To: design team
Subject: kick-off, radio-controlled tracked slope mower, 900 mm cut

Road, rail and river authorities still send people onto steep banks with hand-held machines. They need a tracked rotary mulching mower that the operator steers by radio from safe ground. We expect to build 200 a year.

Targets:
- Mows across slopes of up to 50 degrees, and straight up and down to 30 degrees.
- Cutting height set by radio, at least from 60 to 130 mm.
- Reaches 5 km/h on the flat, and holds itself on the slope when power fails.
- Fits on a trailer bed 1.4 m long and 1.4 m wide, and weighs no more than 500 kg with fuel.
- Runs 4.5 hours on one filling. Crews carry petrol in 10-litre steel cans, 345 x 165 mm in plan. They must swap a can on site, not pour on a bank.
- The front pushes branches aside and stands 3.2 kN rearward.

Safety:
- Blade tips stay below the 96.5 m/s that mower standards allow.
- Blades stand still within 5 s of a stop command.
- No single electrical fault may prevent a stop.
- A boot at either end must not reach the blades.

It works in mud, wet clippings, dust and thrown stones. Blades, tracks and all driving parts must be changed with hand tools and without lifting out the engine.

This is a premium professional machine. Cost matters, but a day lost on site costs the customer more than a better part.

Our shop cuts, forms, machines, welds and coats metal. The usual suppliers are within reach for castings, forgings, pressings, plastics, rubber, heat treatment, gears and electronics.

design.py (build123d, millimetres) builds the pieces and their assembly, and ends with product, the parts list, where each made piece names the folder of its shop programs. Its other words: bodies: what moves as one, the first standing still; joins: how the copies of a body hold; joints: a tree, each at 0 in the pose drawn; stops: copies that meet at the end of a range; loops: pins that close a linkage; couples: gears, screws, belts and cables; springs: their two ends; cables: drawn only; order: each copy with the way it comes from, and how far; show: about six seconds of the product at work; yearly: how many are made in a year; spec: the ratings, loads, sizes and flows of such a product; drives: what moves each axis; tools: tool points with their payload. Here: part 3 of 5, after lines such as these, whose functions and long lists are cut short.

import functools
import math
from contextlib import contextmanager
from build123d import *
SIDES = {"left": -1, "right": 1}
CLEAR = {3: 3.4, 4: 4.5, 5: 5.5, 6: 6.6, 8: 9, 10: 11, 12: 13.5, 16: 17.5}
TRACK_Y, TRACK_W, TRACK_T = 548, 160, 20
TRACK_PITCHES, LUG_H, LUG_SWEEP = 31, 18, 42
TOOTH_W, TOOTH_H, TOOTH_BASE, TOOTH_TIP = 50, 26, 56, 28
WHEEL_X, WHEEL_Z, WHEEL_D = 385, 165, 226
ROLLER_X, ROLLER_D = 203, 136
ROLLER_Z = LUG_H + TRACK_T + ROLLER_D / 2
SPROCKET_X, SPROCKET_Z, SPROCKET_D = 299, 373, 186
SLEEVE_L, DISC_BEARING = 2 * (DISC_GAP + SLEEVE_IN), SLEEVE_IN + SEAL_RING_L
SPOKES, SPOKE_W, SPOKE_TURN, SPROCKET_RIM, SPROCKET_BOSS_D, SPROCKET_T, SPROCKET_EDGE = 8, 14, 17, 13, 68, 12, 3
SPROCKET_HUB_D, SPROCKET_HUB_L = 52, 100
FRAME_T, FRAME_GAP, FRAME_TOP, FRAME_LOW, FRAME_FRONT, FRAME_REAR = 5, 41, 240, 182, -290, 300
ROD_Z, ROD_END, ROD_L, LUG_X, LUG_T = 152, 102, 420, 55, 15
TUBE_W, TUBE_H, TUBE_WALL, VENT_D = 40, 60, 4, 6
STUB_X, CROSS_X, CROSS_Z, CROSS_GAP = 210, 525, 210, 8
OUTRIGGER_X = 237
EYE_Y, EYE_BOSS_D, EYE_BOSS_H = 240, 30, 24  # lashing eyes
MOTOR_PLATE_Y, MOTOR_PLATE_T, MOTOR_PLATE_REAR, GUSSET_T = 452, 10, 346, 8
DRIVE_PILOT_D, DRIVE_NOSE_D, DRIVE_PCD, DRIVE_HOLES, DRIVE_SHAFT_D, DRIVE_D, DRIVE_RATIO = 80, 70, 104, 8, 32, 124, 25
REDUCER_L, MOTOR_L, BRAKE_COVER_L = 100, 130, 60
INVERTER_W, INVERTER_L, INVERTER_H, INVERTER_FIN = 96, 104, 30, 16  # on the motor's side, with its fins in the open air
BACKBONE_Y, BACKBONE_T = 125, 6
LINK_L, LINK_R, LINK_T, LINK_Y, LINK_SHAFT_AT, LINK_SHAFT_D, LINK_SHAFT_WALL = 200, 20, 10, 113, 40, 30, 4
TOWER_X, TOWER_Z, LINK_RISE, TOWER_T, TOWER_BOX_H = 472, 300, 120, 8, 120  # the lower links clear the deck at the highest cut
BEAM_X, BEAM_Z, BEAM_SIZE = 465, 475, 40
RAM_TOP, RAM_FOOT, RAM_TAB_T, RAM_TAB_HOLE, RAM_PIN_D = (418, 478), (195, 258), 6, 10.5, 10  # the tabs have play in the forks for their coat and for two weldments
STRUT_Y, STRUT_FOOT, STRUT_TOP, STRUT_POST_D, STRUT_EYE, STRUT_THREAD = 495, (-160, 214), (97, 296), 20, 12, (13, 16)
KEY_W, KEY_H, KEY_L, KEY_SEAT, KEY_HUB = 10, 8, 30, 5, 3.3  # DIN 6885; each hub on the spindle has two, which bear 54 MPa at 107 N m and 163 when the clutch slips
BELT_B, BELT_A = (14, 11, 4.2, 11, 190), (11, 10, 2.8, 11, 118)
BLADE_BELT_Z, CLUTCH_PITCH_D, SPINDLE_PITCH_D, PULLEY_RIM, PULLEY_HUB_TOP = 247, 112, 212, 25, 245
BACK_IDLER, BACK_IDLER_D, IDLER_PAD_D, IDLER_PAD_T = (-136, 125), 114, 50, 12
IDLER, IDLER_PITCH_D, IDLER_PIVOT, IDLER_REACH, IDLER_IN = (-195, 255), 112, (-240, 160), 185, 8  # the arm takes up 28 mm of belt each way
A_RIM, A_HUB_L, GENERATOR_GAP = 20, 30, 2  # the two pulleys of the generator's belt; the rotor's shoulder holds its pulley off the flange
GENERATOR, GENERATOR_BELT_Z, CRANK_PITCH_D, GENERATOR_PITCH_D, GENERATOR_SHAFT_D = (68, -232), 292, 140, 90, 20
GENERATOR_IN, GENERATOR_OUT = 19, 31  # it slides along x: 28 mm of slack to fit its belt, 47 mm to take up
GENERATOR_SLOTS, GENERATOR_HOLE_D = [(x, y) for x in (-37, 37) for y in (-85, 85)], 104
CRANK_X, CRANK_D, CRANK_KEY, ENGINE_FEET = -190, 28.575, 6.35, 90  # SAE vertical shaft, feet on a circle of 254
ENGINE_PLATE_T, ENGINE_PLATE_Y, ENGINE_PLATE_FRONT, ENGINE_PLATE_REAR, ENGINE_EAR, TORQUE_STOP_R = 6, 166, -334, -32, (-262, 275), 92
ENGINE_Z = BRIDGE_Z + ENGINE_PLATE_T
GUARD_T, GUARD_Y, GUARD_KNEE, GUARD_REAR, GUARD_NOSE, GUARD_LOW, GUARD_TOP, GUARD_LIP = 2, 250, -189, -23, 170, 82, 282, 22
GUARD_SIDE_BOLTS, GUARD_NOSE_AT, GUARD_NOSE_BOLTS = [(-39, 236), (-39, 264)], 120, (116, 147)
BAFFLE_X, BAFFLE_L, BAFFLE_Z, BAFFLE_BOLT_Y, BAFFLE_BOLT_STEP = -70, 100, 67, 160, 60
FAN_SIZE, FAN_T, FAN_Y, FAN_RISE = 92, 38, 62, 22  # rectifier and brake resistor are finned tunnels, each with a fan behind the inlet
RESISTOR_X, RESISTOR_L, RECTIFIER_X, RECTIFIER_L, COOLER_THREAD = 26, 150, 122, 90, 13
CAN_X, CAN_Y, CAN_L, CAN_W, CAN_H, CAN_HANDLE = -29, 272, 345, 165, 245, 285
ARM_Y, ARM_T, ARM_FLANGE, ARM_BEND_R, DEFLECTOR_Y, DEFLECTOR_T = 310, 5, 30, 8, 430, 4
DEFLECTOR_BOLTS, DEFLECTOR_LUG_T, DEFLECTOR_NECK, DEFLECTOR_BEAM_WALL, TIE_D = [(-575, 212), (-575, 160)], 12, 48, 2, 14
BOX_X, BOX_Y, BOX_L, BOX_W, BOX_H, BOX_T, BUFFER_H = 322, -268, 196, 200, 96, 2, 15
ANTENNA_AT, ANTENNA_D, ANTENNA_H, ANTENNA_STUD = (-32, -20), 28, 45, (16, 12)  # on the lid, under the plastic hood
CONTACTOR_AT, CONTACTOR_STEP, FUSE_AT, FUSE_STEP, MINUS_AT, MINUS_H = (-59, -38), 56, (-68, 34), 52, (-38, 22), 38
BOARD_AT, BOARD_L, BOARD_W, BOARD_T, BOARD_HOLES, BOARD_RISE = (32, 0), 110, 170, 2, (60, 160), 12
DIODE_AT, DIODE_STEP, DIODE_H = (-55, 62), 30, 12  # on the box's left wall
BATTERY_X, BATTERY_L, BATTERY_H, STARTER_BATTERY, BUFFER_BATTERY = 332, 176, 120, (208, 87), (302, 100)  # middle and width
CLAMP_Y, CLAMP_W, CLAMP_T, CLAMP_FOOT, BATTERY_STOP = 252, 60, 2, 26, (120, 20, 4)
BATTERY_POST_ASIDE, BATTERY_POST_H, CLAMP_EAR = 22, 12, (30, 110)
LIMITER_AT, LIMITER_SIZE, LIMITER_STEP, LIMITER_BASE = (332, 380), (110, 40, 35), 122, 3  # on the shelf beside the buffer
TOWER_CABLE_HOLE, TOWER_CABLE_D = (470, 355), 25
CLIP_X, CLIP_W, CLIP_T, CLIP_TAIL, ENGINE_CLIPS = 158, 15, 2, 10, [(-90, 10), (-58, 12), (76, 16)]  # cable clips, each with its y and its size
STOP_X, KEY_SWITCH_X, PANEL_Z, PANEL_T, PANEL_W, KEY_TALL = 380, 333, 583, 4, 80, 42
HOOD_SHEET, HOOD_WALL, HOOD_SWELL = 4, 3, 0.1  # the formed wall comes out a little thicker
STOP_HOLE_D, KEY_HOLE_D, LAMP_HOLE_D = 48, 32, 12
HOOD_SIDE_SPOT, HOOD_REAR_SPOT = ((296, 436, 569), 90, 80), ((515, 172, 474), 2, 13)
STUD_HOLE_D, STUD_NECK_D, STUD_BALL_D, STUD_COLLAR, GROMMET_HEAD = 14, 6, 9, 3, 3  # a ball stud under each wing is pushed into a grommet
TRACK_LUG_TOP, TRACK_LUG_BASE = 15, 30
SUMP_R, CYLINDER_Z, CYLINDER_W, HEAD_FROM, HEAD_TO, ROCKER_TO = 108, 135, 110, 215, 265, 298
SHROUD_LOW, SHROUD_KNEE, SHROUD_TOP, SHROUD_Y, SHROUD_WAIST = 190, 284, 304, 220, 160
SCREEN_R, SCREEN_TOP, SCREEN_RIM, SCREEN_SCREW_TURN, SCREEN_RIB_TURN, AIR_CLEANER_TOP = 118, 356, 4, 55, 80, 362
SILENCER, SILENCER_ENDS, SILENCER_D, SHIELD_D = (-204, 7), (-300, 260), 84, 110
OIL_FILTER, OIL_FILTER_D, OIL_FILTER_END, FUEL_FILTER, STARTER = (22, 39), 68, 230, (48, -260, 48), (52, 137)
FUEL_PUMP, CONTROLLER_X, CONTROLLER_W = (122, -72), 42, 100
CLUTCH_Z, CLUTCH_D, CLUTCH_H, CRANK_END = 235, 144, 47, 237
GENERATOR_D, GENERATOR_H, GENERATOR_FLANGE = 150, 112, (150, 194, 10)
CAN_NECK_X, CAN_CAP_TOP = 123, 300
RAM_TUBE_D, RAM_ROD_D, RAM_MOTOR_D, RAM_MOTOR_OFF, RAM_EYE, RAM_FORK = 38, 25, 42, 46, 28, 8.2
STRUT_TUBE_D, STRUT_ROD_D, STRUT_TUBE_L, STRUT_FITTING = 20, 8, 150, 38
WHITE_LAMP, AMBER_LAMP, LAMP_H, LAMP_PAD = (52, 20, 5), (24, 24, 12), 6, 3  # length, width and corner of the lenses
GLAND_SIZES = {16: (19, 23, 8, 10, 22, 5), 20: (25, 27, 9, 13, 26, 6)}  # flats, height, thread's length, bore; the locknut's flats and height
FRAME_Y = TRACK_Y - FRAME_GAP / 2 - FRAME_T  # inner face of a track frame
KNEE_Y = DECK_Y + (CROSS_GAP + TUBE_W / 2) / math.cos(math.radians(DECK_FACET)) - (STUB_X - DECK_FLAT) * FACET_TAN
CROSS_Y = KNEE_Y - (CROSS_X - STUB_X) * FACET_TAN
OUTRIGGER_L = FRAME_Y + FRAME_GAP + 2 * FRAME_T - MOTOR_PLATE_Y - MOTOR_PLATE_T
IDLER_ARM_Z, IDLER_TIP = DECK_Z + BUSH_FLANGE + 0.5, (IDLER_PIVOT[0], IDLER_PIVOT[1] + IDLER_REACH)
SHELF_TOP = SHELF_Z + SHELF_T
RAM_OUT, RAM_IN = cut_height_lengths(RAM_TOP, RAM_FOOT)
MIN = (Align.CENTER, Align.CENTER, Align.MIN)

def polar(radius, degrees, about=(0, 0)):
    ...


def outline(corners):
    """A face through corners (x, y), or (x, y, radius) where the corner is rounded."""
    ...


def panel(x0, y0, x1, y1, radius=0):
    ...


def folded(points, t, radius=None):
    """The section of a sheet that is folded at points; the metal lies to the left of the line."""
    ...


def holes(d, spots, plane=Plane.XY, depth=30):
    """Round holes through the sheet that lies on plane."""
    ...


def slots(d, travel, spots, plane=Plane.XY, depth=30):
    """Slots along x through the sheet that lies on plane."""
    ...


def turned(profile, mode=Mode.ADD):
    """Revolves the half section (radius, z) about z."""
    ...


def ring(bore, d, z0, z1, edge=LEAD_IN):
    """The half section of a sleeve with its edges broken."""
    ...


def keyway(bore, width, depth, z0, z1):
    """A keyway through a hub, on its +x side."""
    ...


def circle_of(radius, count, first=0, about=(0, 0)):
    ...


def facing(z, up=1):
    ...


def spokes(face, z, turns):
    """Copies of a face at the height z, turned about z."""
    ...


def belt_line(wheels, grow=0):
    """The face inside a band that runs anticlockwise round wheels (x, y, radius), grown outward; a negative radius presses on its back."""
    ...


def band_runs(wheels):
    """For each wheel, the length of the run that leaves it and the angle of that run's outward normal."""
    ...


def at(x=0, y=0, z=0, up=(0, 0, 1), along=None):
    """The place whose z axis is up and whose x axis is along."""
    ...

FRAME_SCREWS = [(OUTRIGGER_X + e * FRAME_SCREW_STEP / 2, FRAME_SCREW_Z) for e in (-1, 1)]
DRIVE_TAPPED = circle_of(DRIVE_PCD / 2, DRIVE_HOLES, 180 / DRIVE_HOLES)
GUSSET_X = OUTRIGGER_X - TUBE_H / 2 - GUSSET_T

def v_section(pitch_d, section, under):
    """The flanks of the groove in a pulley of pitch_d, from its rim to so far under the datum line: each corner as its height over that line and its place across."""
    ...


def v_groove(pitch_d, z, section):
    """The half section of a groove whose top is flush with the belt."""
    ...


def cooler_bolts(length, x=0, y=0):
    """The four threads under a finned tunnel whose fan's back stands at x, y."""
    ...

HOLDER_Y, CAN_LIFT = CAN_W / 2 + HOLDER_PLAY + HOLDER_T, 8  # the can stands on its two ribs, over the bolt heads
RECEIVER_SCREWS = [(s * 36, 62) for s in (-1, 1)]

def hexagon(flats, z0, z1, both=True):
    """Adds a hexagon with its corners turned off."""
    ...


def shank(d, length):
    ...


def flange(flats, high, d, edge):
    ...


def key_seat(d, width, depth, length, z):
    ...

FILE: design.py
def make_eye_bolt():
    with BuildPart() as bolt:
        shank(12, 20.5)
        turned([(0, 0), (15, 0), (15, 4.5), (3.4, 10), (0, 10)])
        with Locations(at(0, 0, 26.5, (0, 1, 0))):
            Torus(21, 6)
    return bolt.part


def make_tube_plug():
    a, b = TUBE_H / 2, TUBE_W / 2
    with BuildPart() as plug:
        extrude(panel(-a, -b, a, b, 2 * TUBE_WALL), 5)
        fillet(plug.edges().group_by(Axis.Z)[-1], 2)
        extrude(panel(-a + TUBE_WALL, -b + TUBE_WALL, a - TUBE_WALL, b - TUBE_WALL, TUBE_WALL), -17)
        extrude(panel(-a + 6, -b + 6, a - 6, b - 6, 2), -17, mode=Mode.SUBTRACT)
    return plug.part


BUFFER_THREAD = 6.6


def make_buffer():
    with BuildPart() as buffer:
        Cylinder(10, BUFFER_H, align=MIN)
        holes(6, [(0, 0)], depth=BUFFER_THREAD)
        holes(6, [(0, 0)], facing(BUFFER_H, -1), BUFFER_THREAD)
    return buffer.part


def make_standoff():
    with BuildPart() as standoff:
        hexagon(5.5, 0, BOARD_RISE)
        holes(3, [(0, 0)], depth=BOARD_RISE)
    return standoff.part


def make_gland(d):
    flats, high, length, bore, *_ = GLAND_SIZES[d]
    r, cap = flats / 2 - 0.5, high - 7
    with BuildPart() as gland:
        hexagon(flats, 0, 6)
        hexagon(flats, 9, cap)
        turned([(0, -length), (d / 2, -length), (d / 2, cap), (r, cap), (r, cap + 3, 3), (r - 3, high), (0, high)])
        holes(bore, [(0, 0)], facing(-length), 40)
    return gland.part


def make_gland_nut(d):
    *_, flats, high = GLAND_SIZES[d]
    with BuildPart() as nut:
        hexagon(flats, 0, high)
        holes(d, [(0, 0)])
    return nut.part


def make_grommet(hole, bore, wall):
    """Its tapered lip is pushed through the hole."""
    with BuildPart() as grommet:
        a, b = bore / 2, hole / 2
        turned([(a, -4, 1), (b - 1, -4), (b + 1.2, -1), (b + 1.2, 0), (b, 0), (b, wall), (b + 3, wall), (b + 3, wall + GROMMET_HEAD, 1.5), (a, wall + GROMMET_HEAD, 1)])
    return grommet.part


def make_clip(d):
    """Its screw stands on the origin, and its loop runs along x on the -y side."""
    y, r = -d / 2 - CLIP_TAIL, d / 2 + CLIP_T
    with BuildPart() as clip:
        with BuildSketch(Plane.YZ):
            add(panel(y, 0, CLIP_W / 2, CLIP_T))
            with Locations((y, r)):
                Circle(r)
                Circle(d / 2, mode=Mode.SUBTRACT)
        extrude(amount=CLIP_W / 2, both=True)
        holes(6.4, [(0, 0)], depth=CLIP_T + 1)
    return clip.part


# ---------------------------------------------------------------- bought: tracks, belts and track drives
TRACK_WHEELS = [(-WHEEL_X, WHEEL_Z, WHEEL_D / 2), (-ROLLER_X, ROLLER_Z, ROLLER_D / 2), (ROLLER_X, ROLLER_Z, ROLLER_D / 2), (WHEEL_X, WHEEL_Z, WHEEL_D / 2), (SPROCKET_X, SPROCKET_Z, SPROCKET_D / 2)]


def track_stations(share):
    """Points on the track's inner face with the angle of their normal, one for each pitch, starting share of a pitch past a gap in the sprocket."""
    runs = band_runs(TRACK_WHEELS)
    wraps = [math.radians((leave - arrive) % 360) for (_, arrive), (_, leave) in zip(runs[-1:] + runs, runs)]
    inside, gaps = sum(run for run, _ in runs) + sum(w * wheel[2] for w, wheel in zip(wraps, TRACK_WHEELS)), TRACK_PITCHES * math.tau / SPOKES
    cord = (inside - gaps * SPROCKET_D / 2) / (gaps - math.tau)  # the steel cords lie this far outside the inner face
    pitch, stations = (inside + math.tau * cord) / TRACK_PITCHES, []
    first = math.radians((SPOKE_TURN + 180 / SPOKES - runs[-2][1]) % (360 / SPOKES)) * (SPROCKET_D / 2 + cord)
    for n in range(TRACK_PITCHES):
        s, k = first + (n + share) * pitch, -1
        while s > wraps[k] * (TRACK_WHEELS[k][2] + cord) + runs[k][0]:
            s, k = s - wraps[k] * (TRACK_WHEELS[k][2] + cord) - runs[k][0], (k + 1) % len(runs)
        x, z, r = TRACK_WHEELS[k]
        turn = min(s / (r + cord), wraps[k])
        normal = runs[k][1] - math.degrees(wraps[k] - turn)
        stations.append((polar(s - turn * (r + cord), normal + 90, polar(r, normal, (x, z))), normal))
    return stations


def make_track():
    """Drawn in side view. Its lugs are staggered chevrons; the teeth in its middle run between the discs and enter the sprocket."""
    half, foot, top = TRACK_W / 2, TRACK_T - 8, TRACK_T + LUG_H
    seat = lambda point, normal: at(*point, 0, (*polar(1, normal), 0), (*polar(1, normal + 90), 0))
    bar = lambda wide, z, s: Wire.make_polygon([(LUG_SWEEP / 2 - wide / 2, -s * 6, z), (LUG_SWEEP / 2 + wide / 2, -s * 6, z), (wide / 2 - LUG_SWEEP / 2, s * (half - 0.5), z), (-wide / 2 - LUG_SWEEP / 2, s * (half - 0.5), z)])
    lugs = {s: Solid.make_loft([bar(TRACK_LUG_BASE + 6, foot, s), bar(TRACK_LUG_TOP, top, s)], ruled=True) for s in (-1, 1)}
    tooth = Solid.extrude(Plane.XZ.offset(-TOOTH_W / 2) * outline([(-TOOTH_BASE / 2, 0), (-TOOTH_TIP / 2, -TOOTH_H, 5), (TOOTH_TIP / 2, -TOOTH_H, 5), (TOOTH_BASE / 2, 0), (0, 6)]), (0, -TOOTH_W, 0))
    with BuildPart() as track:
        add([seat(*station) * lugs[s] for s, share in ((-1, 0), (1, 0.5)) for station in track_stations(share)])
        extrude(belt_line(TRACK_WHEELS, top - 0.05), half, both=True, mode=Mode.INTERSECT)
        extrude(belt_line(TRACK_WHEELS, TRACK_T) - belt_line(TRACK_WHEELS), half, both=True)
        add([seat(*station) * tooth for station in track_stations(0)])
    return track.part


def v_belt(wheels, section):
    """Bent round each wheel, its flanks take the angle of that wheel's groove."""
    runs, (_, height, over, *_) = band_runs(wheels), section

    def across(wheel, normal):
        x, y, r = wheel
        return Plane((*polar(r, normal, (x, y)), 0), (*polar(1, normal), 0), (*polar(1, normal - 90), 0)) * outline(v_section(2 * r, section, height - over))

    with BuildPart() as belt:
        for wheel, following, (_, arrive), (_, leave) in zip(wheels, wheels[1:] + wheels[:1], runs[-1:] + runs, runs):
            way = math.copysign(1, wheel[2])
            revolve(across(wheel, arrive), Axis((*wheel[:2], 0), (0, 0, way)), way * (leave - arrive) % 360)
            loft([across(wheel, leave), across(following, leave)], ruled=True)
    return belt.part


BLADE_BELT = [(CRANK_X, 0, CLUTCH_PITCH_D / 2), (0, 0, SPINDLE_PITCH_D / 2), (*IDLER, IDLER_PITCH_D / 2), (*BACK_IDLER, -BACK_IDLER_D / 2 - BELT_B[2])]
GENERATOR_BELT = [(CRANK_X, 0, CRANK_PITCH_D / 2), (*GENERATOR, GENERATOR_PITCH_D / 2)]


def make_blade_belt():
    return v_belt(BLADE_BELT, BELT_B)


def make_generator_belt():
    return v_belt(GENERATOR_BELT, BELT_A)


# A track drive lies along z: z = 0 is its mounting face, the shaft points to +z, and its inverter to +x.
HUB_FROM = TRACK_Y - SPROCKET_HUB_L / 2 - MOTOR_PLATE_Y
SHAFT_END, SHAFT_KEY_AT, SHAFT_KEY_L = HUB_FROM + SPROCKET_HUB_L - 1, HUB_FROM + SPROCKET_HUB_L / 2, 90
MOTOR_TAIL = -REDUCER_L - MOTOR_L


def make_drive_reducer():
    r = DRIVE_D / 2
    with BuildPart() as reducer:
        turned([(20.05, HUB_FROM - 4), (DRIVE_NOSE_D / 2 - 3, HUB_FROM - 4), (DRIVE_NOSE_D / 2, HUB_FROM - 7), (DRIVE_NOSE_D / 2, MOTOR_PLATE_T), (DRIVE_PILOT_D / 2 - 1, MOTOR_PLATE_T), (DRIVE_PILOT_D / 2, MOTOR_PLATE_T - 1), (DRIVE_PILOT_D / 2, 0), (r, 0, 1), (r, -26), (r - 4, -30),
                (r - 4, 18 - REDUCER_L), (r, 14 - REDUCER_L), (r, -REDUCER_L, 1), (10.05, -REDUCER_L), (10.05, 12 - REDUCER_L), (46, 12 - REDUCER_L), (46, -28), (20.05, -28)])
        holes(10, DRIVE_TAPPED, facing(0, -1), 20)
    return reducer.part


def make_drive_shaft():
    """With the planet carrier at its inner end."""
    r = DRIVE_SHAFT_D / 2
    with BuildPart() as output:
        turned([(0, SHAFT_END), (r - 1, SHAFT_END), (r, SHAFT_END - 1), (r, HUB_FROM), (20, HUB_FROM), (20, -28.2), (44, -28.2), (44, 12.2 - REDUCER_L), (10.5, 12.2 - REDUCER_L), (10.5, -40), (0, -40)])
        extrude(key_seat(DRIVE_SHAFT_D, KEY_W, KEY_SEAT, SHAFT_KEY_L, SHAFT_KEY_AT), KEY_SEAT + 1, mode=Mode.SUBTRACT)
        holes(12, [(0, 0)], facing(SHAFT_END, -1), 28)
    return output.part


def make_drive_motor():
    r = DRIVE_D / 2
    with BuildPart() as motor:
        turned([(10.05, -REDUCER_L), (r, -REDUCER_L, 1), (r, -REDUCER_L - 12), (r - 7, -REDUCER_L - 12), (r - 7, MOTOR_TAIL + 12), (r, MOTOR_TAIL + 12), (r, MOTOR_TAIL, 1), (10.05, MOTOR_TAIL), (10.05, MOTOR_TAIL + 14), (31, MOTOR_TAIL + 14), (31, -REDUCER_L - 14), (10.05, -REDUCER_L - 14)])
        extrude(spokes(panel(r - 8, -1.5, r - 0.5, 1.5), MOTOR_TAIL + 12, range(45, 316, 15)), MOTOR_L - 24)  # cooling ribs
        extrude(facing(MOTOR_TAIL + 20) * panel(r - 14, -26, r, 26), MOTOR_L - 40)  # the inverter's seat
    return motor.part


INVERTER_Z = MOTOR_TAIL + MOTOR_L / 2


def make_drive_inverter():
    """Its leads enter its back, between two banks of fins."""
    seat, half, back = DRIVE_D / 2, INVERTER_W / 2, DRIVE_D / 2 + INVERTER_H
    with BuildPart() as inverter:
        extrude(facing(INVERTER_Z - INVERTER_L / 2) * panel(seat, -half, back, half, 5), INVERTER_L)
        for s in (-1, 1):
            extrude([facing(INVERTER_Z + s * z - 1.5) * panel(back - 1, 5 - half, back + INVERTER_FIN, half - 5) for z in range(18, INVERTER_L // 2, 8)], 3)
    return inverter.part


def make_drive_rotor():
    """Sun pinion, magnets, brake disc and the encoder's magnet on one shaft."""
    with BuildPart() as rotor:
        turned([(0, -41), (10, -41), (10, -REDUCER_L - 14.2), (30, -REDUCER_L - 14.2), (30, MOTOR_TAIL + 14.2), (10, MOTOR_TAIL + 14.2), (10, MOTOR_TAIL - 1), (40, MOTOR_TAIL - 1), (40, MOTOR_TAIL - 8), (9.5, MOTOR_TAIL - 8), (9.5, MOTOR_TAIL - 44), (0, MOTOR_TAIL - 44)])
    return rotor.part

def make_drive_brake():
    with BuildPart() as brake:
        turned([(42, MOTOR_TAIL), (51.5, MOTOR_TAIL), (51.5, MOTOR_TAIL - 42.8, 2), (15, MOTOR_TAIL - 42.8), (15, MOTOR_TAIL - 8.05), (42, MOTOR_TAIL - 8.05)])
    return brake.part


def make_drive_encoder():
    with BuildPart() as encoder:
        turned([(0, MOTOR_TAIL - 45.5), (17, MOTOR_TAIL - 45.5), (17, MOTOR_TAIL - 42.8), (22, MOTOR_TAIL - 42.8), (22, MOTOR_TAIL - 52, 1), (0, MOTOR_TAIL - 52)])
    return encoder.part


def make_drive_cover():
    r, end = DRIVE_D / 2 - 3, MOTOR_TAIL - BRAKE_COVER_L
    with BuildPart() as cover:
        turned([(r - 2, MOTOR_TAIL), (r, MOTOR_TAIL), (r, end, 8), (0, end), (0, end + 2), (r - 2, end + 2, 6)])
    return cover.part


# ---------------------------------------------------------------- bought: engine, in its own coordinates, the crank's axis on its mounting face
ENGINE_BOLTS = [(x * ENGINE_FEET, y * ENGINE_FEET) for x in (-1, 1) for y in (-1, 1)]
NOSE_REACH, NOSE_ACROSS = (GUARD_Y - GUARD_KNEE) / math.sqrt(2) - GUARD_T, GUARD_NOSE_AT - (GUARD_Y + GUARD_KNEE) / math.sqrt(2)
BAFFLE_BOLTS = [(BAFFLE_X + e * BAFFLE_BOLT_STEP / 2, BAFFLE_BOLT_Y) for e in (-1, 1)]
CRANK_KEY_L, CRANK_KEY_AT = 66, 274 - ENGINE_Z


def across_cylinder(reach):
    """The plane across the right cylinder: x runs toward the other cylinder, y is the height."""
    return Plane((*polar(reach, 135), 0), (*polar(1, 225), 0), (*polar(1, 135), 0))


def make_engine_block():
    w, low, high = CYLINDER_W / 2, CYLINDER_Z - CYLINDER_W / 2, CYLINDER_Z + CYLINDER_W / 2
    with BuildPart() as block:
        extrude(across_cylinder(60) * panel(-w + 12, low + 12, w - 12, high - 12, 30), HEAD_FROM - 60)
        extrude([across_cylinder(reach) * panel(-w, low, w, high - 1, 14) for reach in range(125, HEAD_FROM, 10)], 3)  # cooling fins
        extrude(across_cylinder(HEAD_FROM) * panel(-w - 5, low, w + 5, high, 12), HEAD_TO - HEAD_FROM)
        extrude(across_cylinder(HEAD_TO) * panel(-w + 10, low + 10, w - 10, high - 10, 18), ROCKER_TO - HEAD_TO, taper=8)  # rocker cover
        extrude(across_cylinder(HEAD_TO - 25) * panel(w, GUARD_NOSE_BOLTS[0] - 12, NOSE_ACROSS + 9, GUARD_NOSE_BOLTS[1] + 12, 4), NOSE_REACH - HEAD_TO + 25)  # the guard's lug
        holes(6, [(NOSE_ACROSS, z) for z in GUARD_NOSE_BOLTS], across_cylinder(NOSE_REACH - 14))
        extrude(facing(BAFFLE_Z) * outline([(-75, 60), (-26, 95), (-26, BAFFLE_BOLT_Y + 12, 10), (-114, BAFFLE_BOLT_Y + 12, 10), (-114, 100)]), low + 14 - BAFFLE_Z)
        holes(6, BAFFLE_BOLTS, facing(BAFFLE_Z), 14)
        mirror(about=Plane.XZ)
        extrude(spokes(panel(80, -14, ENGINE_FEET * math.sqrt(2) + 14, 14, 13), 0, range(45, 360, 90)), 30)  # feet
        turned([(0, 0), (SUMP_R - 8, 0), (SUMP_R, 10), (SUMP_R, 54), (SUMP_R + 5, 54), (SUMP_R + 5, 66), (SUMP_R - 2, 66), (SUMP_R - 2, SHROUD_LOW), (0, SHROUD_LOW)])
        extrude(spokes(panel(SUMP_R - 6, -3, SUMP_R + 4, 3), 66, range(-75, 50, 25)), SHROUD_LOW - 66)  # ribs
        extrude(Plane.XZ.offset(60) * panel(OIL_FILTER[0] - 36, OIL_FILTER[1] - 36, OIL_FILTER[0] + 36, OIL_FILTER[1] + 36, 36), OIL_FILTER_END - 140)  # the oil filter's seat
        extrude(facing(24) * panel(FUEL_PUMP[0] - 45, FUEL_PUMP[1] - 20, FUEL_PUMP[0] + 16, FUEL_PUMP[1] + 20, 12), 56)  # fuel pump
        holes(10, ENGINE_BOLTS, depth=23)
        holes(40.1, [(0, 0)], depth=SHROUD_LOW)
        turned([(0, 70), (85, 70, 10), (85, SHROUD_LOW - 20, 10), (0, SHROUD_LOW - 20)], Mode.SUBTRACT)
    return block.part


def make_engine_crankshaft():
    """SAE shaft of 1 1/8 inch with a 1/4 inch key seat and a 7/16-20 thread; flywheel and fan on top."""
    end, shoulder, r = CRANK_END - ENGINE_Z, -ENGINE_PLATE_T, CRANK_D / 2
    with BuildPart() as crank:
        turned([(0, end), (r - 1, end), (r, end + 1), (r, shoulder), (20, shoulder), (20, 70.2), (70, 70.2), (70, SHROUD_LOW - 20.2), (20, SHROUD_LOW - 20.2), (20, SHROUD_LOW + 8), (105, SHROUD_LOW + 8), (105, SHROUD_LOW + 58), (30, SHROUD_LOW + 58), (30, SHROUD_TOP - 10), (0, SHROUD_TOP - 10)])
        extrude(spokes(panel(62, -1.5, 104, 1.5), SHROUD_LOW + 58, range(0, 360, 30)), 40)
        extrude(key_seat(CRANK_D, CRANK_KEY, 3.5, CRANK_KEY_L, CRANK_KEY_AT), 4, mode=Mode.SUBTRACT)
        holes(11.11, [(0, 0)], facing(end), 40)
    return crank.part


def make_engine_shroud():
    def plan(inset, z):
        half = [(152 - inset, 70 - inset / 3, 80), (104 - inset / 2, SHROUD_WAIST - inset, 40), (-20 - inset, SHROUD_WAIST - inset, 4), (-20 - inset, SHROUD_Y - inset, 8), (-175 + inset / 2, SHROUD_Y - inset, 20), (-300 + inset, 95 - inset / 2, 30)]
        return facing(z) * outline(half + [(x, -y, r) for x, y, r in half[::-1]])

    with BuildPart() as shroud:
        extrude(plan(0, SHROUD_LOW), SHROUD_KNEE - SHROUD_LOW)
        loft([plan(0, SHROUD_KNEE), plan(2, SHROUD_KNEE + 7), plan(8, SHROUD_KNEE + 11)])  # its shoulder rises in two rounded steps
        loft([plan(12, SHROUD_KNEE + 11), plan(13.5, SHROUD_TOP - 3), plan(18, SHROUD_TOP)])
        for s in (-1, 1):
            (x, low), (_, high) = GUARD_SIDE_BOLTS
            extrude(Plane.XZ.offset(-s * (SHROUD_Y - 4)) * panel(x - 9, low - 9, x + 9, high + 9, 9), GUARD_Y - GUARD_T - SHROUD_Y + 4, dir=(0, s, 0))  # the guard's bosses
            holes(6, GUARD_SIDE_BOLTS, Plane.XZ.offset(-s * (GUARD_Y - GUARD_T) - 14), 28)
        extrude(Plane.XZ.offset(SHROUD_WAIST) * panel(CONTROLLER_X - 24, SHROUD_KNEE - 4, CONTROLLER_X + 24, SHROUD_TOP - 1, 4), -22)  # the controller's lug
        holes(2 * SCREEN_R - 16, [(0, 0)], facing(SHROUD_LOW), SHROUD_TOP)
    return shroud.part


def make_engine_screen():
    r, low, rim, top = SCREEN_R, SHROUD_TOP, SHROUD_TOP + SCREEN_RIM, SCREEN_TOP
    with BuildPart() as screen:
        turned([(r - 8, low), (r + 11, low), (r + 11, rim), (r - 1, rim), (r - 10, top - 16, 14), (r - 26, top - 5, 20), (40, top), (0, top), (0, top - 3), (40, top - 3), (r - 27, top - 8), (r - 12.5, top - 18), (r - 8, low + 14)])
        extrude(spokes(panel(84, -4, 106, 4), top - 26, range(5, 360, 10)) + spokes(panel(48, -4, 78, 4), top - 26, range(0, 360, 15)), 30, mode=Mode.SUBTRACT)
        extrude(spokes(panel(100, -5, r, 5), rim + 6, range(5, 360, 10)), 14, mode=Mode.SUBTRACT)  # the slots in its side
        rib = Plane.XZ.offset(-2.5) * outline([(r - 4, rim), (r + 5, rim), (r - 6, top - 13, 14), (r - 25, top - 2, 20), (42, top + 2), (42, top - 2), (r - 27, top - 7), (r - 12, top - 17)])
        extrude(spokes(rib, 0, range(SCREEN_RIB_TURN, 360, 90)), 5)
    return screen.part


def make_engine_air_cleaner():
    def plan(inset, z):
        half = [(-135 - inset, 110 - inset, 20), (-180, 184 - inset, 16), (-282 + inset / 2, 92 - inset / 2, 24)]
        return facing(z) * outline(half + [(x, -y, r) for x, y, r in half[::-1]])

    with BuildPart() as cleaner:
        loft([plan(0, SHROUD_TOP), plan(12, AIR_CLEANER_TOP)], ruled=True)
        fillet(cleaner.edges().group_by(Axis.Z)[-1], 8)
        extrude(plan(-3, SHROUD_TOP), 7)  # the cover's rim
        for s in (-1, 1):
            start, end, top = (Vector(x, s * y, z) for x, y, z in ((-180, 184, SHROUD_TOP), (-282, 92, SHROUD_TOP), (-180, 172, AIR_CLEANER_TOP)))
            cheek = Plane((start + end) / 2, (end - start) * s, (end - start).cross(top - start) * s)
            extrude(cheek * outline([(-54, 14, 6), (54, 14, 6), (44, 46, 6), (-44, 46, 6)]), 3, both=True, mode=Mode.SUBTRACT)  # a sunk panel in each cheek
        extrude(facing(AIR_CLEANER_TOP - 2) * panel(-240, -70, -175, 70, 12), 3, mode=Mode.SUBTRACT)
    return cleaner.part


CONTROLLER_LOW, CONTROLLER_EAR = SHROUD_LOW + 9, 5
CONTROLLER_SCREWS = [(CONTROLLER_X, SHROUD_KNEE + 9), *((CONTROLLER_X + e * (CONTROLLER_W / 2 - 10), CONTROLLER_LOW - 6) for e in (-1, 1))]


def make_engine_screw():
    """The head of one of the engine's own screws, which hold its screen and its controller."""
    with BuildPart() as head:
        flange(8, 5.4, 11, 1)
    return head.part


def make_engine_controller():
    """It hangs on the shroud by three screwed ears; its plug points down."""
    back, left, right, low, screws = Plane.XZ.offset(SHROUD_WAIST), CONTROLLER_X - CONTROLLER_W / 2, CONTROLLER_X + CONTROLLER_W / 2, CONTROLLER_LOW, CONTROLLER_SCREWS
    with BuildPart() as unit:
        extrude(back * panel(left, low, right, SHROUD_KNEE, 10), 45)
        fillet(unit.edges().group_by(Axis.Y)[0], 5)
        extrude(back.offset(43) * panel(left + 12, low + 11, right - 12, SHROUD_KNEE - 11, 5), 3, mode=Mode.SUBTRACT)
        extrude([back * panel(x - 9, z - 12, x + 9, z + 9, 6) for x, z in screws[:1]] + [back * panel(x - 8, z - 8, x + 8, z + 16, 6) for x, z in screws[1:]], CONTROLLER_EAR)
        extrude(back.offset(10) * panel(CONTROLLER_X - 22, low - 14, CONTROLLER_X + 22, low + 6, 3), 24)
    return unit.part


def make_oil_filter():
    r = OIL_FILTER_D / 2
    with BuildPart() as cartridge:
        turned([(0, 0), (r + 1, 0), (r + 1, 5), (r, 6), (r, 80, 9), (0, 80)])
    return cartridge.part


def make_fuel_filter():
    with BuildPart() as cartridge:
        turned([(0, -12), (4, -12), (4, 0), (14, 0, 4), (14, 34), (16, 34), (16, 38), (14, 38), (14, 45, 4), (0, 45)])
    return cartridge.part


def make_fuel_pipe():
    """From the filter's top to the injection pump under the shroud."""
    x, y, z = FUEL_FILTER
    with BuildPart() as pipe:
        with BuildLine() as run:
            FilletPolyline((x, y, z + 45), (x, y, z + 64), (x - 46, y + 40, z + 86), (x - 74, y + 80, z + 112), (x - 74, y + 80, SHROUD_LOW), radius=16)
        with BuildSketch(Plane((x, y, z + 45))):
            Circle(6)
        sweep(path=run.line)
    return pipe.part


def make_starter():
    with BuildPart() as starter:
        turned([(0, 0), (36, 0, 5), (36, 88), (28, 96), (28, 116), (0, 116)])
    return starter.part


def make_silencer():
    """A can in a heat shield, hung on its two pipes; the outlet is at the left."""
    (x, z), (left, right), pipe = SILENCER, SILENCER_ENDS, polar(HEAD_FROM + 25, 135)
    disc = lambda d, y, dx=0, dz=0: Plane.XZ.offset(-y) * panel(x + dx - d / 2, z + dz - d / 2, x + dx + d / 2, z + dz + d / 2, d / 2)
    low = CYLINDER_Z - CYLINDER_W / 2
    with BuildPart() as silencer:
        extrude(disc(SILENCER_D, right), right - left)
        fillet(silencer.edges().filter_by(GeomType.CIRCLE), 8)
        extrude(disc(SHIELD_D, right - 6) - disc(SHIELD_D - 4, right - 6), right - left - 12)
        extrude(Plane.XZ.offset(6 - right) * outline([(x - 24, z + SHIELD_D / 2 - 7), (x + 24, z + SHIELD_D / 2 - 7), (x + 8, z + SHIELD_D / 2 + 7, 5), (x - 8, z + SHIELD_D / 2 + 7, 5)]) - disc(SHIELD_D - 2, right - 6), right - left - 12)  # the shield's seam
        for y in (left + 40, right - 30):
            extrude(disc(SHIELD_D - 2, y), 3)
        extrude(disc(28, left + 2, -16, -4) - disc(24, left + 2, -16, -4), 26)
        for s in (-1, 1):
            rings = [Face(Wire.make_circle(16, Plane((px, s * pipe[1], pz)))) for px, pz in ((x, z + 20), (pipe[0], low - 6))]
            loft(rings, ruled=True)
            extrude(facing(low - 6) * panel(pipe[0] - 20, s * pipe[1] - 20, pipe[0] + 20, s * pipe[1] + 20, 14), 6)
    return silencer.part


def make_crank_bolt():
    with BuildPart() as bolt:
        hexagon(15.9, 5, 12)
        Cylinder(20, 5, align=MIN)
        shank(11.11, 33)
    return bolt.part


# ---------------------------------------------------------------- bought: clutch, idler, generator, can
def make_clutch_rotor():
    with BuildPart() as rotor:
        turned([(CRANK_D / 2 + 0.01, 0), (20, 0), (20, 29), (CLUTCH_D / 2, 29), (CLUTCH_D / 2, 34), (20, 34), (20, CLUTCH_H - 1.9), (24, CLUTCH_H - 1.9), (24, CLUTCH_H), (CRANK_D / 2 + 0.01, CLUTCH_H)])
        keyway(CRANK_D, CRANK_KEY, 3.1, 0, CLUTCH_H)
    return rotor.part


def make_clutch_pulley():
    groove = v_groove(CLUTCH_PITCH_D, BLADE_BELT_Z - CLUTCH_Z, BELT_B)
    with BuildPart() as pulley:
        turned([(20.02, 1), (groove[0][0], 1), *groove, (groove[0][0], 23), (40, 23), (40, 25.5), (CLUTCH_D / 2, 25.5), (CLUTCH_D / 2, 29), (20.02, 29)])
    return pulley.part


def make_clutch_field():
    with BuildPart() as field:
        turned([(20.05, 34.2), (CLUTCH_D / 2, 34.2), (CLUTCH_D / 2, CLUTCH_H - 2, 2), (20.05, CLUTCH_H - 2)])
        extrude(facing(38) * outline([(-50, -36), (-50, 36), (-TORQUE_STOP_R - 16, 14, 10), (-TORQUE_STOP_R - 16, -14, 10)]), 4)
        slots(12.2, 6, [(-TORQUE_STOP_R, 0)], facing(38), 4)
    return field.part


IDLER_MIDDLE, IDLER_HUB_L = BLADE_BELT_Z - IDLER_ARM_Z - LINK_T, 30


def make_idler_hub():
    with BuildPart() as hub:
        turned([(6.1, 0), (13, 0), (13, IDLER_MIDDLE - 6.1), (10, IDLER_MIDDLE - 6.1), (10, IDLER_MIDDLE + 6.1), (13, IDLER_MIDDLE + 6.1), (13, IDLER_HUB_L), (6.1, IDLER_HUB_L)])
    return hub.part


def idler_wheel(tread):
    """Two pressed halves round a bearing."""
    r, z = min(radius for radius, _ in tread) - 3, IDLER_MIDDLE
    with BuildPart() as wheel:
        turned([(10.05, z - 6), (28, z - 6), (28, z - 2), (r, z - 2), (r, z - 11), *tread, (r, z + 11), (r, z + 2), (28, z + 2), (28, z + 6), (10.05, z + 6)])
    return wheel.part


def make_idler_wheel():
    groove = v_groove(IDLER_PITCH_D, IDLER_MIDDLE, BELT_B)
    return idler_wheel([(groove[0][0], IDLER_MIDDLE - 11), *groove, (groove[0][0], IDLER_MIDDLE + 11)])


def make_back_idler_wheel():
    r, z = BACK_IDLER_D / 2, IDLER_MIDDLE
    return idler_wheel([(r + 3, z - 11), (r, z - 9.5), (r, z + 9.5), (r + 3, z + 11)])


def make_generator():
    (long, wide, t), r = GENERATOR_FLANGE, GENERATOR_D / 2
    with BuildPart() as stator:
        extrude(panel(-long / 2, -wide / 2, long / 2, wide / 2, 14), t)
        turned([(0, t), (r - 9, t), (r - 9, GENERATOR_H, 8), (0, GENERATOR_H)])
        extrude(spokes(panel(r - 11, -1.5, r - 0.5, 1.5), t, range(0, 360, 15)), GENERATOR_H - t - 12)  # cooling ribs
        turned([(0, 0), (12.55, 0), (12.55, 16), (41, 16), (41, GENERATOR_H - 16), (12.55, GENERATOR_H - 16), (12.55, GENERATOR_H - 5), (0, GENERATOR_H - 5)], Mode.SUBTRACT)
        extrude(facing(GENERATOR_H - 44) * panel(-20, r - 14, 20, r + 2, 3), 28)  # terminal block
        slots(CLEAR[8], GENERATOR_IN + GENERATOR_OUT, GENERATOR_SLOTS, depth=t)  # to tension the belt
    return stator.part


def make_generator_rotor():
    r, end = GENERATOR_SHAFT_D / 2, 1 - A_HUB_L
    with BuildPart() as rotor:
        turned([(0, end), (r - 1, end), (r, end + 1), (r, -GENERATOR_GAP), (12.5, -GENERATOR_GAP), (12.5, 16.2), (40, 16.2), (40, GENERATOR_H - 16.2), (12.5, GENERATOR_H - 16.2), (12.5, GENERATOR_H - 6), (0, GENERATOR_H - 6)])
        extrude(key_seat(GENERATOR_SHAFT_D, 6, 3.5, 20, -A_HUB_L / 2), 4, mode=Mode.SUBTRACT)
        holes(8, [(0, 0)], facing(end), 21)
    return rotor.part


def finned_tunnel(length):
    """Adds a square tube full of fins that runs from y = 0 toward -y, and taps what it stands on."""
    half = FAN_SIZE / 2
    extrude(Plane.XZ * panel(-half, FAN_RISE, half, FAN_RISE + FAN_SIZE, 3), length)
    extrude([Plane.XZ * panel(x - 3, FAN_RISE + 8, x + 3, FAN_RISE + FAN_SIZE - 6, 2) for x in range(-40, 41, 8)], length, mode=Mode.SUBTRACT)
    holes(6, cooler_bolts(length), depth=COOLER_THREAD)


def make_rectifier():
    """Its electronics are potted in the plinth under its fins."""
    with BuildPart() as rectifier:
        extrude(panel(-FAN_SIZE / 2, -RECTIFIER_L, FAN_SIZE / 2, 0, 3), FAN_RISE + 3)
        finned_tunnel(RECTIFIER_L)
    return rectifier.part


def make_brake_resistor():
    """Its windings are sealed in the tunnel's walls. It stands off the deck on four feet, and its terminal box hangs between them."""
    with BuildPart() as resistor:
        with Locations(*cooler_bolts(RESISTOR_L)):
            Cylinder(7, FAN_RISE, align=MIN)
        extrude(facing(4) * panel(-20, -62, 20, -28, 4), FAN_RISE - 4)
        finned_tunnel(RESISTOR_L)
    return resistor.part


def make_cooler_fan():
    """In a finned tunnel's own coordinates; seven blades stand between its hub and its frame."""
    half, middle = FAN_SIZE / 2, Plane((0, 0, FAN_RISE + FAN_SIZE / 2), (1, 0, 0), (0, 1, 0))
    with BuildPart() as fan:
        extrude(middle * panel(-half, -half, half, half, 5), FAN_T)
        holes(FAN_SIZE - 4, [(0, 0)], middle, FAN_T + 1)
        extrude(middle.offset(2) * panel(-20, -20, 20, 20, 20), FAN_T - 4)
        with Locations(*[middle.location * Rot(0, 0, 360 * k / 7) * Pos(31.5, 0, FAN_T / 2) * Rot(45, 0, 0) for k in range(7)]):
            Box(26, 26, 1.5)
        extrude(middle * panel(-half, -half, half, half, 5), FAN_T, mode=Mode.INTERSECT)
    return fan.part


def make_can():
    """A steel can of 10 litres with three handles and a sloping shoulder; it stands on two ribs."""
    x, y, top = CAN_L / 2, CAN_W / 2, CAN_HANDLE
    with BuildPart() as can:
        extrude(Plane.XZ * outline([(-x, CAN_LIFT, 22), (x, CAN_LIFT, 22), (x, CAN_H + 8, 34), (70, CAN_H + 14, 30), (40, CAN_H - 6, 30), (-x, CAN_H - 6, 34)]), y, both=True)
        fillet(can.edges().group_by(Axis.Y)[0] + can.edges().group_by(Axis.Y)[-1], 16)
        for s in (-1, 1):
            extrude(panel(-x + 30, s * 22 - 8, x - 30, s * 22 + 8, 8), CAN_LIFT + 1)
            with BuildSketch(Plane.XZ.offset(s * (y - 3))):
                with Locations((0, CAN_H / 2)):
                    for turn in (-30, 30):
                        SlotOverall(270, 14, rotation=turn)
                    RectangleRounded(90, 60, 10)
            extrude(amount=s * 3, mode=Mode.SUBTRACT)  # stiffening beads
        for across in (-46, 0, 46):
            handle = folded([(-135, CAN_H - 12), (-120, top - 12), (40, top - 12), (62, CAN_H + 4)], 12, 8)
            extrude(Plane.XZ.offset(across) * handle, 8, both=True)
        with Locations((CAN_NECK_X, 0, CAN_H)):
            Cylinder(21, 28, align=MIN)
    return can.part


def make_can_cap():
    """The pick-up, which locks on the can's neck."""
    with BuildPart() as cap:
        turned([(0, 0), (25, 0), (25, 20, 4), (12, 20), (12, CAN_CAP_TOP - CAN_H - 16), (7, CAN_CAP_TOP - CAN_H - 16), (7, CAN_CAP_TOP - CAN_H), (0, CAN_CAP_TOP - CAN_H)])
        extrude(Plane.XZ * outline([(-48, 2), (-20, 14), (-20, 20), (-50, 8)]), 14, both=True)
    return cap.part


# ---------------------------------------------------------------- bought: actuator and gas springs, along z from the pin at their fixed end
def make_actuator():
    low, gear, end = RAM_EYE / 2 + 4, 45, RAM_IN - 22
    with BuildPart() as housing:
        extrude(facing(low) * panel(-RAM_MOTOR_OFF - 26, -26, 26, 26, 26), gear)
        fillet(housing.edges().group_by(Axis.Z)[0] + housing.edges().group_by(Axis.Z)[-1], 2.5)
        extrude(Plane.XZ * panel(-RAM_EYE / 2, -RAM_EYE / 2, RAM_EYE / 2, low + 14, RAM_EYE / 2), RAM_EYE / 2, both=True)
        extrude(Plane.XZ * panel(-RAM_EYE, -RAM_EYE, RAM_EYE, low - 1), RAM_FORK / 2, both=True, mode=Mode.SUBTRACT)
        holes(RAM_PIN_D + 0.2, [(0, 0)], Plane.XZ.offset(-RAM_EYE / 2))
        turned([(RAM_ROD_D / 2 + 0.15, low + gear), (RAM_TUBE_D / 2, low + gear), (RAM_TUBE_D / 2, end - 14), (RAM_TUBE_D / 2 + 1.5, end - 14), (RAM_TUBE_D / 2 + 1.5, end), (RAM_ROD_D / 2 + 0.15, end)])
    return housing.part


def make_actuator_motor():
    with BuildPart() as motor:
        turned([(0, 0), (RAM_MOTOR_D / 2, 0), (RAM_MOTOR_D / 2, 92, 3), (0, 92)])
    return motor.part


def make_actuator_rod():
    """z = 0 is its pin."""
    r, tail = RAM_ROD_D / 2, RAM_EYE / 2 + 4 + 45 - RAM_IN
    with BuildPart() as rod:
        turned([(0, tail), (r, tail), (r, r - 2), (r - 2, r), (0, r)])
        extrude(Plane.XZ * panel(-RAM_EYE, -17, RAM_EYE, RAM_EYE), RAM_FORK / 2, both=True, mode=Mode.SUBTRACT)
        holes(RAM_PIN_D + 0.2, [(0, 0)], Plane.XZ.offset(-RAM_EYE / 2))
    return rod.part


def strut_eye(neck):
    extrude(Plane.XZ * panel(-8, -8, 8, 20, 8), STRUT_EYE / 2 - 0.2, both=True)
    turned([(0, 12), (5.5, 12), (5.5, neck), (0, neck)])
    holes(8.1, [(0, 0)], Plane.XZ.offset(-STRUT_EYE))


def make_strut_fitting():
    with BuildPart() as fitting:
        strut_eye(STRUT_FITTING)
    return fitting.part


def make_strut_tube():
    r, end = STRUT_TUBE_D / 2, STRUT_FITTING + STRUT_TUBE_L
    with BuildPart() as tube:
        turned([(0, STRUT_FITTING), (r, STRUT_FITTING, 3), (r, end - 14), (r - 1, end - 12), (r, end - 10), (r, end, 2), (STRUT_ROD_D / 2 + 0.1, end), (STRUT_ROD_D / 2 + 0.1, STRUT_FITTING + 6), (0, STRUT_FITTING + 6)])
    return tube.part


def make_strut_rod():
    with BuildPart() as rod:
        strut_eye(22)
        turned([(0, 22), (STRUT_ROD_D / 2, 22), (STRUT_ROD_D / 2, 175), (0, 175)])
    return rod.part


# ---------------------------------------------------------------- bought: electrics
def make_minus_post():
    with BuildPart() as post:
        hexagon(19, 0, MINUS_H - 12)
        Cylinder(4, MINUS_H, align=MIN)
        holes(4, [(0, 0)], depth=8)
    return post.part


def make_antenna():
    """It stands on a sealing face at z = 0, and its lead leaves through its stud."""
    r, (d, length) = ANTENNA_D / 2, ANTENNA_STUD
    with BuildPart() as antenna:
        turned([(0, -length), (d / 2 - 0.6, -length), (d / 2, 0.6 - length), (d / 2, 0), (r, 0), (r, 6), (r - 3, ANTENNA_H, 8), (0, ANTENNA_H)])
    return antenna.part


def make_antenna_nut():
    with BuildPart() as nut:
        hexagon(22, 0, 5)
        holes(ANTENNA_STUD[0], [(0, 0)])
    return nut.part


def make_contactor():
    with BuildPart() as contactor:
        extrude(panel(-18, -CONTACTOR_STEP / 2 - 6, 18, CONTACTOR_STEP / 2 + 6, 12), 7)
        turned([(0, 0), (18, 0), (18, 50, 3), (0, 50)])
        with Locations((0, -9, 50), (0, 9, 50)):
            Cylinder(4, 8, align=MIN)  # terminals
        holes(4, [(0, s * CONTACTOR_STEP / 2) for s in (-1, 1)], depth=8)
    return contactor.part


def make_fuse_holder():
    with BuildPart() as holder:
        extrude(panel(-13, -FUSE_STEP / 2 - 6, 13, FUSE_STEP / 2 + 6, 5), 7)
        extrude(panel(-12, -20, 12, 20, 4), 24)
        with Locations((0, -13, 24), (0, 13, 24)):
            Cylinder(4, 8, align=MIN)  # terminals
        holes(4, [(0, s * FUSE_STEP / 2) for s in (-1, 1)], depth=8)
    return holder.part


def make_return_diode():
    """A module in a SOT-227 case, its base insulated."""
    with BuildPart() as diode:
        extrude(panel(-DIODE_STEP / 2 - 4, -12.5, DIODE_STEP / 2 + 4, 12.5, 4), 8)
        extrude(panel(-11, -12.5, 11, 12.5, 1), DIODE_H)
        holes(4, [(e * DIODE_STEP / 2, 0) for e in (-1, 1)], depth=9)
    return diode.part


LIMITER_POSTS = [(x, -10) for x in (-35, 0, 35)]  # from the box, to the buffer, and minus


def make_current_limiter():
    """A finned case on a base with two ears."""
    long, wide, high = LIMITER_SIZE
    with BuildPart() as limiter:
        extrude(panel(-LIMITER_STEP / 2 - 6, -wide / 2, LIMITER_STEP / 2 + 6, wide / 2, 4), LIMITER_BASE)
        extrude(panel(-long / 2, -wide / 2, long / 2, wide / 2, 3), high - 8)
        extrude([panel(3 - long / 2, y, long / 2 - 3, y + 2) for y in (0, 6, 12, 17)], high)
        with Locations(*LIMITER_POSTS):
            Cylinder(5, high, align=MIN)
        holes(CLEAR[4], [(e * LIMITER_STEP / 2, 0) for e in (-1, 1)], depth=LIMITER_BASE + 1)
    return limiter.part


def make_receiver():
    with BuildPart() as receiver:
        extrude(panel(-44, -18, 44, 18, 5), 16)
        fillet(receiver.edges().group_by(Axis.Z)[-1], 2)
        holes(4, [(x, 0) for x, _ in RECEIVER_SCREWS], depth=9)
    return receiver.part


BATTERY_POSTS, POST_TOP, FUSE_STRAP_T = [(e * (BATTERY_L / 2 - 34), -BATTERY_POST_ASIDE) for e in (-1, 1)], BATTERY_H + BATTERY_POST_H, 2


def make_battery(wide):
    with BuildPart() as battery:
        extrude(panel(-BATTERY_L / 2, -wide / 2, BATTERY_L / 2, wide / 2, 5), BATTERY_H)
        extrude(facing(BATTERY_H - 16) * (panel(-BATTERY_L, -wide, BATTERY_L, wide) - panel(1 - BATTERY_L / 2, 1 - wide / 2, BATTERY_L / 2 - 1, wide / 2 - 1, 4)), 1.5, mode=Mode.SUBTRACT)  # the lid's seam
        with Locations(*[(x, y, BATTERY_H) for x, y in BATTERY_POSTS]):
            Cylinder(7, BATTERY_POST_H, align=MIN)
        holes(6, BATTERY_POSTS, facing(POST_TOP - 13), 13)
    return battery.part


def make_battery_fuse():
    """Its strap is screwed on the battery's post."""
    with BuildPart() as fuse:
        extrude(panel(-9, -9, 9, 32, 3), FUSE_STRAP_T)
        extrude(panel(-10, 12, 10, 32, 2), 18)
        holes(CLEAR[6], [(0, 0)])
    return fuse.part


def panel_switch(collar):
    """Adds a 22 mm body that stands on the panel at z = 0."""
    turned([(0, -13), (11, -13), (11, 0), (15, 0), (15, collar, 1.2), (9.2, collar), (9.2, collar - 7), (0, collar - 7)])


def make_stop_body():
    with BuildPart() as body:
        panel_switch(11)
    return body.part


def make_stop_head():
    with BuildPart() as head:
        turned([(0, 9), (9, 9), (9, 20), (20, 20, 1.5), (20, 39, 9.5), (0, 39)])
    return head.part


def make_key_switch():
    with BuildPart() as body:
        panel_switch(9)
    return body.part


def make_key_switch_lock():
    with BuildPart() as lock:
        turned([(0, 2.1), (9.1, 2.1), (9.1, 10, 0.6), (0, 10)])
        extrude(Plane.YZ * outline([(-4, 9), (4, 9), (4, 16), (11, 20, 4), (11, KEY_TALL, 7), (-11, KEY_TALL, 7), (-11, 20, 4), (-4, 16)]), 2, both=True)
    return lock.part


def make_switch_nut():
    with BuildPart() as nut:
        turned(ring(22, 29, -PANEL_T - 6, -PANEL_T))
        holes(2.8, circle_of(14.5, 12), facing(-PANEL_T - 6), 7)
    return nut.part


def make_switch_contacts():
    with BuildPart() as contacts:
        extrude(facing(-19) * panel(-15, -15, 15, 15, 2), 6)
        for s in (-1, 1):
            extrude(facing(-47) * panel(s * 5 - 4.8, -19, s * 5 + 4.8, 19), 28)
    return contacts.part


def make_lamp_base(long, wide, corner):
    """Rubber; its barbed stem snaps into the hood and carries the lead."""
    with BuildPart() as base:
        extrude(panel(-long / 2 - 2, -wide / 2 - 2, long / 2 + 2, wide / 2 + 2, corner + 2), LAMP_PAD)
        turned([(0, 0), (0, -HOOD_WALL - 5), (LAMP_HOLE_D / 2 - 1, -HOOD_WALL - 5), (LAMP_HOLE_D / 2 + 0.7, -HOOD_WALL - 0.4), (LAMP_HOLE_D / 2, -HOOD_WALL - 0.4), (LAMP_HOLE_D / 2, 0)])
    return base.part


def make_lamp_lens(long, wide, corner):
    with BuildPart() as lens:
        extrude(facing(LAMP_PAD) * panel(-long / 2, -wide / 2, long / 2, wide / 2, corner), LAMP_H)
        fillet(lens.edges().group_by(Axis.Z)[-1], 4)
    return lens.part


# ---------------------------------------------------------------- where each copy lies, what it moves with, and the order of assembly
PLACES, BODIES, JOINS, STEPS, JOINTS, COUPLES, LOOPS, STOPS, SPRINGS, DRIVES = {}, {"chassis": []}, [], [[]], [], [], [], [], [], []
X, Y, Z = Vector(1, 0, 0), Vector(0, 1, 0), Vector(0, 0, 1)
HERE, DOWN = Location(), Rot(180, 0, 0)


def listed(v):
    return [round(n, 4) for n in Vector(v)]


def lay(name, place, body):
    PLACES.setdefault(name, []).append(place)
    BODIES.setdefault(body, []).append(f"{name}-{len(PLACES[name])}")
    return BODIES[body][-1]


def step(copies, way):
    """way leads from their place outward: a move, a list of moves, or the word for a band that has no straight way in."""
    if isinstance(way, Vector):
        how = {"from": listed(way.normalized()), "travel": round(way.length, 1)}
    else:
        how = {"in_place": way} if isinstance(way, str) else {"path": [listed(move) for move in way]} if way else {}
    STEPS[-1].append({"put": copies, **how})


def fit(name, places, body, way=None, join=None, to=()):
    """Puts one copy, or a list of them, in one step. A number as the way is a move along their own z axis."""
    many = isinstance(places, list)
    copies = [lay(name, place, body) for place in (places if many else [places])]
    step(copies, Plane(PLACES[name][-1]).z_dir * way if isinstance(way, (int, float)) else way)
    JOINS.extend([copy, other, join] for copy in copies for other in ([to] if isinstance(to, str) else to))
    return copies if many else copies[0]


def weld(name, places, body, way, to):
    return fit(name, places, body, way, "weld", to)


def unit(parts, way):
    """Puts the parts (name, place, body) of one bought unit."""
    copies = [lay(*part) for part in parts]
    step(copies, way)
    return copies


@contextmanager
def group(name, way):
    STEPS.append([])
    yield
    steps = STEPS.pop()
    STEPS[-1].append({"group": name, "steps": steps})
    step([f"@{name}"], way)


def joint(name, on, point, axis, kind="hinge", **more):
    """A joint moves the body of its own name."""
    JOINTS.append({"name": name, "type": kind, "on": on, "moves": name, "at": listed(point), "axis": listed(axis), **more})
    return name


def standing(y, side=1, t=0, x=0, z=0):
    """The place of a plate that is drawn in side view and reaches from y to y + t on that side."""
    return at(x, side * y + t * (side > 0), z, -Y)


def lifted(place, z):
    return place * Pos(0, 0, z)


def spread(place, spots, z=0, flip=False):
    return [place * Pos(x, y, z) * (DOWN if flip else HERE) for x, y in spots]


def bearing(size, place, outer_body, inner_body, way):
    return unit([(f"Bearing {size} outer ring", place, outer_body), (f"Bearing {size} inner ring", place, inner_body)], way)

def build_chassis():
    """Two track frames and two cross frames, with motor plates, lift tower and shelves: one weldment."""
    cross = {1: fit("Cross tube", at(CROSS_X, 0, CROSS_Z, Z, -Y), "chassis")}
    parts, towers = {}, []
    for end in (1, -1):
        if end < 0:
            for s in SIDES.values():
                parts[s]["stub", end] = weld("Frame stub", at(end * STUB_X, s * (FRAME_Y + KNEE_Y) / 2, CROSS_Z, Z * (-s * end), Y * -s), "chassis", Z * 80, parts[s]["inner"])
        for s in SIDES.values():
            middle, along = ((STUB_X + CROSS_X) * end / 2, s * (KNEE_Y + CROSS_Y) / 2, CROSS_Z), (end * (CROSS_X - STUB_X), s * (CROSS_Y - KNEE_Y), 0)
            mine = parts.setdefault(s, {})
            mine["diagonal", end] = weld("Frame diagonal", at(*middle, Z * (s * end), along), "chassis", Z * 80, cross[1] if end > 0 else mine["stub", end])
            if end > 0:
                mine["stub", end] = weld("Frame stub", at(STUB_X, s * (FRAME_Y + KNEE_Y) / 2, CROSS_Z, Z * -s, Y * -s), "chassis", Z * 80, mine["diagonal", end])
                mine["inner"] = weld("Frame plate", standing(FRAME_Y, s, FRAME_T), "chassis", Y * (40 * s), mine["stub", end])
    cross[-1] = weld("Cross tube", at(-CROSS_X, 0, CROSS_Z, Z, Y), "chassis", Z * 80, [parts[s]["diagonal", -1] for s in SIDES.values()])
    tower_box = weld("Tower box", at(CROSS_X, 0, FRAME_TOP + TOWER_BOX_H / 2, Z, Y), "chassis", Z * 40, cross[1])
    for side, s in SIDES.items():
        mine, out = parts[s], Y * (40 * s)
        top = weld("Frame top", Pos(0, s * TRACK_Y, FRAME_TOP - FRAME_T), "chassis", out, mine["inner"])
        mine["lug"] = weld("Tension lug", at(LUG_X, s * TRACK_Y, ROD_Z, X, Y), "chassis", out, mine["inner"])
        weld("Frame stay", [at(x, s * (FRAME_Y + FRAME_T), z, Y * s) for x, z in FRAME_SCREWS], "chassis", out, mine["inner"])
        mine["outer"] = weld("Frame plate", standing(FRAME_Y + FRAME_T + FRAME_GAP, s, FRAME_T), "chassis", out, [top, mine["lug"]])
        fit("Flange bolt M6x16", [at(x, s * (FRAME_Y + FRAME_GAP + 2 * FRAME_T), z, Y * s) for x, z in FRAME_SCREWS], "chassis", 25)
        weld("Axle sleeve", [at(x, s * TRACK_Y - SLEEVE_L / 2, z, Y) for x, z in ((ROLLER_X, ROLLER_Z), (WHEEL_X, WHEEL_Z))], "chassis", out * 2, [mine["inner"], mine["outer"]])
        weld("Strut boss", at(STRUT_FOOT[0], s * FRAME_Y, STRUT_FOOT[1], Y * -s), "chassis", Z * 60, mine["inner"])
        outrigger = weld("Outrigger", at(OUTRIGGER_X, s * (MOTOR_PLATE_Y + MOTOR_PLATE_T + OUTRIGGER_L / 2), FRAME_TOP + TUBE_W / 2, Z, Y), "chassis", Z * 40, [mine["inner"], mine["outer"], mine["stub", 1]])
        motor_plate = weld("Motor plate", standing(MOTOR_PLATE_Y, s, MOTOR_PLATE_T), "chassis", Z * 60, [outrigger, mine["diagonal", 1]])
        weld("Motor gusset", at(GUSSET_X + GUSSET_T * (s < 0), s * (MOTOR_PLATE_Y + MOTOR_PLATE_T), FRAME_TOP, X * s, Y * s), "chassis", X * -40, [motor_plate, outrigger])
        towers.append(weld("Tower plate", standing(BACKBONE_Y, s, TOWER_T), "chassis", Z * 40, [cross[1], tower_box]))
        shelf_plate = weld(f"Shelf {side}", HERE, "chassis", Z * 100, [motor_plate, towers[-1]])
        for name, ((x, y, _), turn, _) in (("Hood side bracket", HOOD_SIDE_SPOT), ("Hood rear bracket", HOOD_REAR_SPOT)):
            weld(name, at(x, s * y, 0, Z, (*polar(1, s * turn), 0)), "chassis", Z * 40, shelf_plate)
        if s > 0:
            for y in (STARTER_BATTERY[0] - STARTER_BATTERY[1] / 2 - BATTERY_STOP[2] - 0.5, BUFFER_BATTERY[0] + BUFFER_BATTERY[1] / 2 + 0.5):
                weld("Battery stop", standing(y, s, BATTERY_STOP[2], BATTERY_X, SHELF_TOP), "chassis", Z * 40, shelf_plate)
        weld("Deflector lug", standing(ARM_Y - ARM_T - DEFLECTOR_LUG_T, s, DEFLECTOR_LUG_T), "chassis", X * -40, cross[-1])
        mine["eyes"] = [at(CROSS_X, s * EYE_Y, FRAME_TOP, Z, Y), at(-CROSS_X - TUBE_W / 2, s * EYE_Y, CROSS_Z, -X, Y)]
        for place, end in zip(mine["eyes"], (1, -1)):
            weld("Eye boss", place, "chassis", 40, cross[end])
        mine["outrigger"] = outrigger
    beam = weld("Tower beam", at(BEAM_X, 0, BEAM_Z, Z, Y), "chassis", Z * 60, towers)
    weld("Tower tab", standing(-RAM_TAB_T / 2, 1, RAM_TAB_T, *RAM_TOP), "chassis", X * -40, beam)
    weld("Switch bracket", HERE, "chassis", Z * 40, beam)
    for (s, mine), tower in zip(parts.items(), towers):
        fit("Tube plug", at(OUTRIGGER_X, s * (FRAME_Y + FRAME_GAP + 2 * FRAME_T), FRAME_TOP + TUBE_W / 2, Y * s), "chassis", 30, "press", mine["outrigger"])
        fit("Tower grommet", at(TOWER_CABLE_HOLE[0], s * BACKBONE_Y, TOWER_CABLE_HOLE[1], Y * s), "chassis", 20, "snap", tower)
    return parts
